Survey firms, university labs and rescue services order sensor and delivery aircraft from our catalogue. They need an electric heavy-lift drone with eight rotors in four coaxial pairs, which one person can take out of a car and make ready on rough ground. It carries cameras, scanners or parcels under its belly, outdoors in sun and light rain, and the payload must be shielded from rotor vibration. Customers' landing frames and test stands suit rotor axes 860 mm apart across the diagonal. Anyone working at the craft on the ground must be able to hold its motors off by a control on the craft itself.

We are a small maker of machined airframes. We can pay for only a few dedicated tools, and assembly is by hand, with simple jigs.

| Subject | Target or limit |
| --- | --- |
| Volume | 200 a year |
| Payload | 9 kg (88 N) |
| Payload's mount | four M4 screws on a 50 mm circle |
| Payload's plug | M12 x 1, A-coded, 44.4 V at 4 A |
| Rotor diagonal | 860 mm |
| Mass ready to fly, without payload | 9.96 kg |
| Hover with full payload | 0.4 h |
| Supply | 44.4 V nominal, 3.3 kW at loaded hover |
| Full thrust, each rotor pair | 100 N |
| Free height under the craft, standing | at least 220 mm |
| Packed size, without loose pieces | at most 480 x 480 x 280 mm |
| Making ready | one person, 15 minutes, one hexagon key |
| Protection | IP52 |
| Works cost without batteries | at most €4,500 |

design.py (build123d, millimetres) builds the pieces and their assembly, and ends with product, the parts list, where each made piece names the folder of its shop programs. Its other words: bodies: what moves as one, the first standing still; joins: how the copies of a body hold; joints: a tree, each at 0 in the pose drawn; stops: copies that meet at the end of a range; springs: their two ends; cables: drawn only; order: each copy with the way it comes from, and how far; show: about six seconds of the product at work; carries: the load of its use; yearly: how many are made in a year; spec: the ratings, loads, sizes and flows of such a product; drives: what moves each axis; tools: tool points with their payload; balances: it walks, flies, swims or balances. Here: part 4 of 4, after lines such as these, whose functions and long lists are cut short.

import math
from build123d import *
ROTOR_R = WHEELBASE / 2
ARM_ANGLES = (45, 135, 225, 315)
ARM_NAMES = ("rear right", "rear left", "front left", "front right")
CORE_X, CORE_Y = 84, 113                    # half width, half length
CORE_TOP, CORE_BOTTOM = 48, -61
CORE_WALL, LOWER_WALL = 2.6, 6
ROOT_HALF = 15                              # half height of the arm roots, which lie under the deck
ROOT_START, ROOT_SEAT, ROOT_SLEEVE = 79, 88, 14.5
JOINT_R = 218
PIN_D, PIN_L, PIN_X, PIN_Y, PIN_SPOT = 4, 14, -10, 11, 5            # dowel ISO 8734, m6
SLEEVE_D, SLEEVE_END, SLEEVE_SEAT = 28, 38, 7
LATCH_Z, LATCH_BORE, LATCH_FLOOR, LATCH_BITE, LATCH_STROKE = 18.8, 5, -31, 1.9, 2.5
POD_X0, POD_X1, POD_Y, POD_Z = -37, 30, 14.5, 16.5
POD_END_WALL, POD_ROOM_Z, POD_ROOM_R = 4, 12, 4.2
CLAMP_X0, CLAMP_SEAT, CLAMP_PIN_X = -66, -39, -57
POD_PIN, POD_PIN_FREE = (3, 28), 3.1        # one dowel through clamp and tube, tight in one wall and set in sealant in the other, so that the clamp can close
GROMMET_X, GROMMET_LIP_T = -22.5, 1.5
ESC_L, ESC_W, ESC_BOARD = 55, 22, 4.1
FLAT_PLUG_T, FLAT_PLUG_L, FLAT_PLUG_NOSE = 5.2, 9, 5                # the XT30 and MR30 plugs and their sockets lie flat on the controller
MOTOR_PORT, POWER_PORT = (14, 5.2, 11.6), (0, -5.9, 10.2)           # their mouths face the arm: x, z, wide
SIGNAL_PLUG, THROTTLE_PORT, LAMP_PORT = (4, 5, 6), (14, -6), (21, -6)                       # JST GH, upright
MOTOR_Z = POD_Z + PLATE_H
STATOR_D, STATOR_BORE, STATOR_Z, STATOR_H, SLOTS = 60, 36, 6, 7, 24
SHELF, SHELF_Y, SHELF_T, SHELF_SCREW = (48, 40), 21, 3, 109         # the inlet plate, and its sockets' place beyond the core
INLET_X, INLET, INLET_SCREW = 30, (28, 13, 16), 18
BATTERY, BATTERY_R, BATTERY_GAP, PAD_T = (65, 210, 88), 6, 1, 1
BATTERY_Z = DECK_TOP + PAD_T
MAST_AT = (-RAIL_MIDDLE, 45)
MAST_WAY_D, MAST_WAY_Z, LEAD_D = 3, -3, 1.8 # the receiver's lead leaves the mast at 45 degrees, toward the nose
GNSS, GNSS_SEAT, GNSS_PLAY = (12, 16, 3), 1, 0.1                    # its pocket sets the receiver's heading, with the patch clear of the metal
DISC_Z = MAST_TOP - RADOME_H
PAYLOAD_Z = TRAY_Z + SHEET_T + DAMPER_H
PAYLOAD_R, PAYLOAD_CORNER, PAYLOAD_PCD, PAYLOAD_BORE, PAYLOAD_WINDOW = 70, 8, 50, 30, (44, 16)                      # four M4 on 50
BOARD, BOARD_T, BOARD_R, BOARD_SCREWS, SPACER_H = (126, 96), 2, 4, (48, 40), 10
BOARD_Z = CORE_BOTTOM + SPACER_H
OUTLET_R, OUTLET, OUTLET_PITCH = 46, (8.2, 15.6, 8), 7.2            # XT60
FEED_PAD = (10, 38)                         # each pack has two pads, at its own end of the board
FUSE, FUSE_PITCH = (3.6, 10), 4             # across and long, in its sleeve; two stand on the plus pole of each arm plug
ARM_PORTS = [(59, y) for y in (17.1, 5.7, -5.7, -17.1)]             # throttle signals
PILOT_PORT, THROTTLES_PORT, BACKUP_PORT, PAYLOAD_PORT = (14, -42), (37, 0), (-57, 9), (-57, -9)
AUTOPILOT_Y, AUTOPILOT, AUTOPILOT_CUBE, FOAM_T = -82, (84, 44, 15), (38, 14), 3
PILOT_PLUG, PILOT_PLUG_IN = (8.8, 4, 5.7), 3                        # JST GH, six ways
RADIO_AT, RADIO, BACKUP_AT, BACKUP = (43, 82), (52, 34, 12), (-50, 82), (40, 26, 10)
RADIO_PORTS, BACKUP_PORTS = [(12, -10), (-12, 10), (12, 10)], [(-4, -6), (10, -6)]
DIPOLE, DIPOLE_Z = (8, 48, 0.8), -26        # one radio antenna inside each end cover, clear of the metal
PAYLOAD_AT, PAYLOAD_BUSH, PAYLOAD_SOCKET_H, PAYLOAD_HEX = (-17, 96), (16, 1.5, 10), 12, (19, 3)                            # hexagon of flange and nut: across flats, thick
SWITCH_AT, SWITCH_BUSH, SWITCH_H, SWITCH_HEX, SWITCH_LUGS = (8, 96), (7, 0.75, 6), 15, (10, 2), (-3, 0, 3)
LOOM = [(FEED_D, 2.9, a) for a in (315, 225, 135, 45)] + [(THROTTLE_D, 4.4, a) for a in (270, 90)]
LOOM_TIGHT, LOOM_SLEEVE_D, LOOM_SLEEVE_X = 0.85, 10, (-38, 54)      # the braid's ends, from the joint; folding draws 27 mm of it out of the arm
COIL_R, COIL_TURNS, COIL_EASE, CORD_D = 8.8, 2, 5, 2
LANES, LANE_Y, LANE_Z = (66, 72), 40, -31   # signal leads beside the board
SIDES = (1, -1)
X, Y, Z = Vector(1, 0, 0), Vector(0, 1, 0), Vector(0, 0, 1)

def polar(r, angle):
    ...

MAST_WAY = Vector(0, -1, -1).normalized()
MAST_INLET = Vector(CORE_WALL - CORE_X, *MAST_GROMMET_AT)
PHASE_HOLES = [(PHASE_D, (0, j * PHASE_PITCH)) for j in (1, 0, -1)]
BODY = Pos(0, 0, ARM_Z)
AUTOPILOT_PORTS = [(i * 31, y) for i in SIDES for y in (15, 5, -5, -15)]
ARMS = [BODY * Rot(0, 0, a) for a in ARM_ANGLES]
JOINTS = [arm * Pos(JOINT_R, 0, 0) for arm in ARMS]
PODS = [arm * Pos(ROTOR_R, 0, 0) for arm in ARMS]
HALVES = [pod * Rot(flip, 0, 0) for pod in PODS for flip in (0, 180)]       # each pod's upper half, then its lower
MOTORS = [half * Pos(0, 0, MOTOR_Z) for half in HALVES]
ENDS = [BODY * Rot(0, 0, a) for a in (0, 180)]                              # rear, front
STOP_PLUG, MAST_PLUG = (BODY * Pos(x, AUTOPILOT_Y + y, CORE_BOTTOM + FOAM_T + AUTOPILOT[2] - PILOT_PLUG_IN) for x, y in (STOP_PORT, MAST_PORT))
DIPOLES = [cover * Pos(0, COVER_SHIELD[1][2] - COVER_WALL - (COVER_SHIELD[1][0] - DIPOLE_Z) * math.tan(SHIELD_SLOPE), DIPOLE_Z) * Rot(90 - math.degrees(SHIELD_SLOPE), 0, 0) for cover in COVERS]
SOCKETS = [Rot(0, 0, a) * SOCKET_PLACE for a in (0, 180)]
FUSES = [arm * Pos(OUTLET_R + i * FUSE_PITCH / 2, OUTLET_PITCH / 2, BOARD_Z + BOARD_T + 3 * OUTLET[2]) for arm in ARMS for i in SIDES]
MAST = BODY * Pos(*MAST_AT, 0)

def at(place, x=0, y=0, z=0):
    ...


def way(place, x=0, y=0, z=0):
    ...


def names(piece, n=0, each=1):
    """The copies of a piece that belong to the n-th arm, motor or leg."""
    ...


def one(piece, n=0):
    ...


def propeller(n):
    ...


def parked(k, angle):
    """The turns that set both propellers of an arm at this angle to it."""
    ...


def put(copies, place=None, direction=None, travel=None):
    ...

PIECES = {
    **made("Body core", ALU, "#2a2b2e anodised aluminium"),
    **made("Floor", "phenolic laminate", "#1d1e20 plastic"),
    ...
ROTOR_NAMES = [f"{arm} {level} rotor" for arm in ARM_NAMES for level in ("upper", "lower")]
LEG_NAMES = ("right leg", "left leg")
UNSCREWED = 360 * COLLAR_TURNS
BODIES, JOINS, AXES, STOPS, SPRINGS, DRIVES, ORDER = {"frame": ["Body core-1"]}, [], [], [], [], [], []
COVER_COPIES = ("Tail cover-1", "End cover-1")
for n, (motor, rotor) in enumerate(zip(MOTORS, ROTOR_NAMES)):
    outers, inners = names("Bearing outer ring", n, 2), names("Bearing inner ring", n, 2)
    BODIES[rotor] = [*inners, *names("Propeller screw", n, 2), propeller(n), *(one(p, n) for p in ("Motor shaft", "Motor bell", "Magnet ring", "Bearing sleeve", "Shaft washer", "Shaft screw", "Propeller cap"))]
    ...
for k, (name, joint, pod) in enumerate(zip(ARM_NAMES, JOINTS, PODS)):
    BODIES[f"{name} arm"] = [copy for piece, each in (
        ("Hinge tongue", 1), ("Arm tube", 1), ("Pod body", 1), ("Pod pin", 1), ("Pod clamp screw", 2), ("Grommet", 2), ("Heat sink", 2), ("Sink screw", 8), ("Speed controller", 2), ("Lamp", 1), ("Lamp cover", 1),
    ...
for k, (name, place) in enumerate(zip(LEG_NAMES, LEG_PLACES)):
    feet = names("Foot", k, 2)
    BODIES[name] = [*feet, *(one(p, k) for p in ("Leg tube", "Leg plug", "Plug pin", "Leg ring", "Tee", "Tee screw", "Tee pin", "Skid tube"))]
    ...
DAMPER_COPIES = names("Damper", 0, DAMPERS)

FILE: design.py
JOINS += [["Autopilot pad-1", "Floor-1", "glue"], ["Autopilot-1", "Autopilot pad-1", "glue"], ["Radio-1", "Floor-1", "glue"], ["Backup supply-1", "Floor-1", "glue"], ["Release button-1", "Tail cover-1", "snap"], ["Warning label-1", "Tail cover-1", "glue"],
          ["Battery pad-1", "Body core-1", "glue"], ["Mast rod-1", "Mast base-1", "glue"], ["Mast disc-1", "Mast rod-1", "glue"], ["Satellite receiver-1", "Mast disc-1", "glue"],
          ["Radome-1", "Mast disc-1", "glue"], ["Mast pin-1", "Mast base-1", "glue"], ["Mast pin-2", "Mast disc-1", "glue"], ["Mast grommet-1", "Body core-1", "snap"],
          *[[plug, "Autopilot-1", "press"] for plug in ("Mast plug-1", "Stop plug-1")],     # contacts and latch hold them, and they pull out by hand
          ["Canopy flange-1", "Canopy-1", "glue"], ["Canopy gasket-1", "Canopy flange-1", "glue"], *[[nut, "Payload plate-1", "press"] for nut in names("Payload nut", 0, 4)],
          *[[d, plate, "snap"] for d in DAMPER_COPIES for plate in ("Tray plate-1", "Payload plate-1")]]
for k in range(2):
    JOINS += [[one("Pack diode", k), "Power board-1", "solder"], [one("Canopy catch", k), "Canopy-1", "glue"], [one("Canopy catch", k), COVER_COPIES[k], "snap"], [one("Radio antenna", k), COVER_COPIES[k], "glue"],
              *[[nut, one("Tray bracket", k), "press"] for nut in names("Bracket nut", k, 2)],
              [one("Battery plug", k), one("Battery inlet", k), "press"],   # its sprung contacts hold it, and it pulls out by hand
              *[[one("Battery strap", k), held, "tie"] for held in ("Battery-1", "Battery-2", "Body core-1")]]      # drawn tight and closed by hook and loop
    ORDER += [{"group": f"inlet {k + 1}", "steps": [put(one("Inlet plate", k)), put(one("Battery inlet", k), BODY, Z, 20), put(names("Inlet screw", k, 2), BODY, Z, 10)]},
              {"group": f"bracket {k + 1}", "steps": [put(one("Tray bracket", k)), put(names("Bracket nut", k, 2), BODY, Z, 5)]}]
ORDER += [
    {"group": "avionics", "steps": [
        put("Floor-1"), put(names("Board spacer", 0, 4), BODY, Z, 10), put(names("Spacer screw", 0, 4), BODY, -Z, 8), put("Power board-1", BODY, Z, 10), put([*names("Arm outlet", 0, 4), *names("Pack diode", 0, 2)], BODY, Z, 10),
        put(names("Board screw", 0, 4), BODY, Z, 8), put(["Autopilot pad-1", "Radio-1", "Backup supply-1"], BODY, Z, 20), put("Autopilot-1", BODY, Z, 20),
        put(["Payload socket-1", "Arming switch-1"], BODY, Z, 14), put(["Payload socket nut-1", "Switch nut-1"], BODY, -Z, 12), put("Stop plug-1", BODY, Z, 6)]},
    {"group": "cover 1", "steps": [put("Tail cover-1"), put("Radio antenna-1", BODY, -Y, 45), put("Release button-1", BODY, Y, 6), put("Warning label-1", BODY, Y, 6)]},
    {"group": "cover 2", "steps": [put("End cover-1"), put("Radio antenna-2", BODY, Y, 45)]},
    {"group": "payload plate", "steps": [put("Payload plate-1"), put(names("Payload nut", 0, 4), BODY, Z, 5)]},
    {"group": "isolator", "steps": [put("Tray plate-1"), put(DAMPER_COPIES, BODY, Z, 10), put("@payload plate", BODY, Z, 10)]},
    # The lead, with its plug on, is threaded bare end first through window, base, rod and disc, and soldered to the receiver; then both ends of the rod are sealed.
    {"group": "mast", "steps": [put("Mast base-1"), put("Mast rod-1", BODY, Z, 90), put("Mast pin-1", BODY, -X, 4), put("Mast disc-1", BODY, Z, 15), put("Mast pin-2", BODY, -X, 4),
                                put("Satellite receiver-1", BODY, Z, 5), put("Radome-1", BODY, Z, 5)]},
    {"group": "canopy", "steps": [put("Canopy-1"), put("Canopy flange-1", BODY, -Z, 10), put("Canopy catch-1", BODY, -Y, 20), put("Canopy catch-2", BODY, Y, 20), put("Canopy gasket-1", BODY, -Z, 30)]},
    put("Body core-1"),
    *[put(f"@arm {k + 1}", ENDS[k // 2], Y, 75) for k in range(4)], put(names("Root screw", 0, 16), BODY, Z, 12),
    *[step for k, end in enumerate(ENDS) for step in (put(one("Cross tie", k), end, Y, 75), put(names("Tie screw", k, 6), end, -Z, 50))],
    *[step for k, place in enumerate(SOCKETS) for step in (
        put(names("Socket pin", k, 2), ENDS[k], X, 8), put(one("Leg socket", k), ENDS[k], X, 20), put(names("Socket screw", k, 4), ENDS[k], X, 22), put(one("Key pin", k), place, -Z, 35),
        put(one("Thumb screw", k), place, Y, 16))],
    # The mast's plug goes down the rail's slot and in through the grommet's hole; its lead follows the mast down through the gate in the seat. It comes off the same way.
    put("@mast", BODY, Z, 40), put("Mast screw-1", BODY, -X, 6), {"put": ["Mast grommet-1"], "path": [[20, 0, 0], [0, 0, -70]]},
    put("@avionics", BODY, -Z, 45), put(names("Floor screw", 0, 4), BODY, -Z, 8), {"put": ["Mast plug-1"], "path": [[0, 0, 6], [0, -20, 0], [0, 0, 95]]},
    *[{"put": [f"@plug {k + 1}"], "path": [[0, 0, 10], [0, -SIDES[k // 2] * 14, 0], [0, 0, 90]]} for k in range(4)],        # through the deck's windows
    put("@bracket 1", BODY, -Z, 10), put("@bracket 2", BODY, -Z, 10), put(names("Bracket screw", 0, 4), BODY, -Z, 45), put("@isolator", BODY, -Z, 30), put(names("Tray screw", 0, 4), BODY, -Z, 8),
    *[step for k, end in enumerate(ENDS) for step in (
        put(f"@inlet {k + 1}", end, Y, 15), put(one("Battery stop", k), end, Z, 35), put(names("Plate screw", k, 3), end, Z, 16), put(f"@cover {k + 1}", end, Y, 40),
        put(names("Cover limiter", k, 4), end, Y, 22), put(names("Cover screw", k, 4), end, Y, 22))],
    put("Battery pad-1", BODY, Z, 40),
    *[put(f"@{name}", place, -Z, 32) for name, place in zip(LEG_NAMES, SOCKETS)],
    put(names("Battery", 0, 2), BODY, Z, 40), {"put": names("Battery strap", 0, 2), "in_place": "threaded"}, put(names("Battery plug", 0, 2), BODY, Z, 45), {"put": ["@canopy"], "path": [[0, 0, 35], [11.4, 0, 0], [0, 0, 75]]},
    *[step for n, motor in enumerate(MOTORS) for step in (put(propeller(n), motor, Z, 15), put(one("Propeller cap", n), motor, Z, 8), put(names("Propeller screw", n, 2), motor, Z, 12))],
]


def cable(d, colour, *spots):
    """Each spot is a body, a place, a point there and the cable's heading."""
    return {"d": d, "finish": f"{colour} rubber", "through": [[body, at(place, *point), way(place, *heading)] for body, place, point, heading in spots]}

def arm_cables(k):
    arm, pod, joint, moving, halves = ARMS[k], PODS[k], JOINTS[k], f"{ARM_NAMES[k]} arm", HALVES[2 * k:2 * k + 2]
    top, plug = BOARD_Z + BOARD_T, BOARD_Z + BOARD_T + 3 * OUTLET[2]
    lying, upright = POD_Y - ESC_BOARD - FLAT_PLUG_T / 2, POD_Y - ESC_BOARD - SIGNAL_PLUG[2]

    start, end = JOINT_R + LOOM_SLEEVE_X[1], ROTOR_R + CLAMP_PIN_X
    step = (end - start - 2 * COIL_EASE) / (4 * COIL_TURNS)

    def run(r, phase):
        """Through its hole in the grommet, close together through the hinge, then in a loose coil in the arm tube, which pays out 40 mm as the arm folds or a controller is lifted out."""
        laid = [(body, arm, (x, *polar(off, phase)), X) for body, x, off in (
            ("frame", ROOT_START - 3, r), ("frame", ROOT_SEAT, r), ("frame", JOINT_R + LOOM_SLEEVE_X[0], LOOM_TIGHT * r), ("frame", JOINT_R + PIN_X, LOOM_TIGHT * r),
            (moving, JOINT_R + SLEEVE_SEAT, LOOM_TIGHT * r), (moving, start, LOOM_TIGHT * r))]
        radii = [COIL_R - 2, *[COIL_R] * (4 * COIL_TURNS - 2)]
        coil = [(moving, arm, (start + COIL_EASE + q * step, *polar(off, phase + 90 * q)), (2 * step / math.pi, *polar(2 * off - COIL_R, phase + 90 * q + 90))) for q, off in enumerate(radii, 1)]
        return [*laid, *coil, (moving, arm, (end, *polar(COIL_R - 2, phase)), X), (moving, pod, (POD_X0, *polar(r, phase)), X)]

    # A braided sleeve, whipped to the loom at both ends, covers it across the hinge, and still reaches 27 mm into the folded arm.
    # A shock cord from its end to the pod's pin, inside the coil, pulls with 4 N, and 7 N folded: it draws the loom back as the arm is straightened.
    cables = [cable(LOOM_SLEEVE_D, "black", *[(body, joint, (x, 0, 0), X) for body, x in (("frame", LOOM_SLEEVE_X[0]), ("frame", PIN_X), (moving, SLEEVE_SEAT), (moving, LOOM_SLEEVE_X[1]))]),
              cable(CORD_D, "grey", *[(moving, arm, (x, 0, 0), X) for x in (start, end - POD_PIN[0] / 2)])]
    for n, half in enumerate(halves):
        flip, (x, z, _) = SIDES[n], POWER_PORT
        for (d, r, phase), colour, j in zip(LOOM[2 * n:2 * n + 2], ("red", "black"), SIDES):
            begin = (FUSES[2 * k + n], (0, 0, FUSE[1])) if colour == "red" else (arm, (OUTLET_R - flip * d / 2, j * OUTLET_PITCH / 2, plug))
            cables += [cable(d, colour, ("frame", *begin, Z), *run(r, phase), (moving, half, (x - FLAT_PLUG_L, lying, z - j * 2.5), X))]
        (d, r, phase), (x, y), (u, w) = LOOM[4 + n], ARM_PORTS[k], THROTTLE_PORT
        toward = Vector(*polar(OUTLET_R, ARM_ANGLES[k])) - Vector(x, y)
        cables += [cable(d, "white", ("frame", BODY, (x, y + 2 * flip, top), Z), ("frame", BODY, (x + toward.X / 2, y + toward.Y / 2 + 2 * flip, LANE_Z + 12), tuple(toward)), *run(r, phase),
                         (moving, half, (u - 14, -2.5, w - 2), X), (moving, half, (u, upright, w), Y))]
        # the phase leads are long enough for the heat sink to swing open like a door
        x, z, _ = MOTOR_PORT
        cables += [cable(d, "black", (moving, half, (GROMMET_X, y, MOTOR_Z + STATOR_Z - 3), -Z), (moving, half, (GROMMET_X, y, POD_ROOM_Z - 1), -Z),
                         (moving, half, (GROMMET_X + 9.5, y + 2.5, 1.5), (1, 0.3, 0)), (moving, half, (x - FLAT_PLUG_L, lying, z + y), X)) for d, (_, y) in PHASE_HOLES]
    x, z = LAMP_PORT
    return cables + [cable(1.2, colour, (moving, pod, (x, upright, z + j), -Y), (moving, pod, (x - 8, -1, j), Z), (moving, pod, (x, -1, 4 + j), X), (moving, pod, (POD_X1, 0, j), X))
                     for colour, j in (("red", 0.8), ("black", -0.8))]


def body_cables():
    top, pole, low, inlet_y = BOARD_Z + BOARD_T, INLET[0] / 4, ROOT_HALF - INLET[2], CORE_Y + SHELF_Y
    lead, plug = BATTERY_Z + BATTERY[2] - 22, ROOT_HALF + 2 + INLET[2]
    cables = [cable(6, colour, ("frame", end, (INLET_X + i * pole, BATTERY[1] / 2, lead), Y), ("frame", end, (INLET_X + i * pole, inlet_y, lead - SHELF_Y - 8), -Z), ("frame", end, (INLET_X + i * pole, inlet_y, plug), -Z))
              for end in ENDS for colour, i in (("red", -1), ("black", 1))]
    for end, colour, i in [(end, colour, i) for end in ENDS for colour, i in (("red", -1), ("black", 1))]:
        x, y = i * FEED_PAD[0], FEED_PAD[1]
        cables += [cable(6, colour, ("frame", end, (INLET_X + i * pole, inlet_y, low), -Z), ("frame", end, (INLET_X + i * pole, inlet_y - 21, low - 21), -Y),
                         ("frame", end, (x, y + 22, low - 21), -Y), ("frame", end, (x, y, low - 43), -Z), ("frame", end, (x, y, top), -Z))]
    pilot = [(x, AUTOPILOT_Y + y, CORE_BOTTOM + FOAM_T + AUTOPILOT[2]) for x, y in AUTOPILOT_PORTS]
    radio, backup = ([(x + u, y + v, CORE_BOTTOM + size[2]) for u, v in ports] for (x, y), size, ports in ((RADIO_AT, RADIO, RADIO_PORTS), (BACKUP_AT, BACKUP, BACKUP_PORTS)))
    payload = (*PAYLOAD_AT, CORE_BOTTOM + PAYLOAD_SOCKET_H)

    def lane(x, lift=0):
        return [((x, j * LANE_Y, LANE_Z + lift), -Y) for j in SIDES]

    def arch(start, end):
        return [(((start[0] + end[0]) / 2, (start[1] + end[1]) / 2, LANE_Z + 4), (end[0] - start[0], end[1] - start[1], 0))]

    def pair(*spots):
        """Supply and signals in the red sleeve, returns in the black."""
        return [cable(2, colour, *[("frame", BODY * Pos(x, 0, 0), *spot) for spot in spots]) for colour, x in (("red", 1.5), ("black", -1.5))]

    for start, end, middle in (((*PILOT_PORT, top), pilot[1], None), ((*THROTTLES_PORT, top), pilot[0], None), (radio[0], pilot[2], lane(LANES[0])),
                               ((*BACKUP_PORT, top), backup[0], None), (backup[1], pilot[5], lane(-LANES[0])), (payload, (*PAYLOAD_PORT, top), None), (payload, pilot[6], lane(-LANES[0], 4))):
        cables += pair((start, Z), *(middle or arch(start, end)), (end, -Z))
    # the stop button's common, break and make contacts
    (x, y), plugged = SWITCH_AT, PILOT_PLUG[2]
    cables += [cable(1.2, colour, ("frame", BODY, (x + lug, y, CORE_BOTTOM + SWITCH_H), Z), *[("frame", BODY * Pos(lug / 2, 0, 0), *spot) for spot in (((x + 25, y - 22, LANE_Z + 4), (1, -1, 0)), *lane(LANES[0], 4))],
                     ("frame", STOP_PLUG, (lug, 0, plugged), -Z)) for colour, lug in zip(("yellow", "black", "green"), SWITCH_LUGS)]
    for port, place, middle in zip(radio[1:], DIPOLES, (arch(radio[1], (0, CORE_Y, 0)), [*lane(LANES[1]), ((50, -CORE_Y, LANE_Z), (-1, -1, 0))])):
        cables += [cable(1.2, "grey", *[("frame", BODY, *spot) for spot in ((port, Z), *middle)], ("frame", place, (0, 0, DIPOLE[2]), -Z))]
    # the mast's lead hangs in a drip loop in the rail
    x, y, z = MAST_INLET
    cables += [cable(LEAD_D, "black", ("frame", MAST, (0, 0, DISC_Z - GNSS_SEAT), -Z), ("frame", MAST, (0, 0, MAST_WAY_Z + 2.5), -Z), ("frame", MAST, (0, -1.8, MAST_WAY_Z - 1.8), MAST_WAY),
                     *[("frame", BODY, *spot) for spot in (((MAST_AT[0] - 2, y + 8, z - 4), -Y), ((x - CORE_WALL - 1, y, z), X), ((x + GROMMET_LIP_T, y, z), X), ((-LANES[1], y - 3, z - 12), -Z),
                                                           ((-LANES[1], 0, LANE_Z), -Y), ((-LANES[1], -LANE_Y, LANE_Z), -Y))], ("frame", MAST_PLUG, (0, 0, plugged), -Z))]
    return cables


CATCHES, LOCKS, FOLDS = ([f"{name} {joint}" for name in ARM_NAMES] for joint in ("latch", "lock", "fold"))

product = {
    "name": "Coaxial heavy-lift octocopter, 860 mm",
    "yearly": 200,
    "pieces": PIECES,
    "bodies": BODIES,
    "joins": JOINS,
    "joints": AXES,
    "stops": STOPS,
    "springs": SPRINGS,
    "drives": DRIVES,
    "tools": [{"on": "Payload plate-1", "at": at(BODY, z=PAYLOAD_Z), "payload_kg": 9}],
    "balances": True,
    # Main rail, 44.4 V, 75 A hovering with full load, 200 A peak: two 12S packs in parallel, each through an anti-spark plug and by 8 AWG to its own ideal diode on the power board.
    # Arm branches, 44.4 V, 50 A peak each: XT60 outlet, then for each controller (25 A peak) a 30 A fuse and a 14 AWG pair through root, hinge and tube to its XT30 plug.
    # Motors, 25 A peak each: three 16 AWG phase leads and an MR30 plug to their own 40 A controller; no brake, and the rotor's angle is sensed from the phases.
    # Two 5 V rails, 3 A each, fused apart: the board's converter (with pack voltage and current) and the backup supply. Either alone carries autopilot, radio and receiver, 1 A; neither leaves the body and mast.
    # Lamps, 5 V, 0.2 A each: from the current-limited output of the upper controller in their pod.
    # Throttle: the autopilot's eight outputs pass the board, each through its own resistor, and go by a white twisted pair to their controller; a shorted pair stops one motor only.
    # Payload, 44.4 V, 4 A fuse: M12 socket in the floor, with three signals from the autopilot.
    # Radio: two coaxial leads to the dipoles in nose and tail. Receiver and compass: one six-core lead down the mast, with a latched plug at the autopilot.
    # Stop: the button's break and make contacts go, by a latched plug, to the autopilot's failsafe processor, which holds all eight throttles off unless one is closed and the other open, as in "run".
    # "Stop" cuts the drives at once. A loose plug, broken lead or short gives neither state: that bars arming, and in flight it warns and lands, with all motors running.
    # Releasing the button starts nothing: the motors are armed by radio. The radio's motor cut reaches the same processor as a checked message; pulling both battery plugs opens the main rail.
    "cables": [*body_cables(), *[c for k in range(4) for c in arm_cables(k)]],
    "order": ORDER,
    "show": [{"move": dict.fromkeys(CATCHES, -LATCH_STROKE), "seconds": 0.2},
             {"move": dict.fromkeys(LOCKS, UNSCREWED) | {rotor: turn for k in range(4) for rotor, turn in parked(k, 60).items()}, "seconds": 0.7},
             {"move": dict.fromkeys(FOLDS, 110), "seconds": 1.1}, {"move": dict.fromkeys(FOLDS, 0), "seconds": 1.1}, {"move": dict.fromkeys(LOCKS, 0), "seconds": 0.6},
             {"move": dict.fromkeys(CATCHES, 0), "seconds": 0.2}, {"light": True, "seconds": 0.3}, {"move": dict.fromkeys(ROTOR_NAMES, 2160), "seconds": 2.4, "steady": True}],
    "carries": [{"on": ["Payload plate-1"], "newtons": 88}],
    "spec": {"grams": 9960, "volts": 44.4, "watts": 3300, "ip": 52, "run_hours": 0.4, "mates": [["Payload plate-1", f"PCD {PAYLOAD_PCD}"], ["Payload socket-1", "M12x1"]],
             "loads": [{"on": "Pod body-1", "newtons": 100, "way": [0, 0, 1], "at": at(PODS[0])}]},        # full thrust of a pair of rotors
}
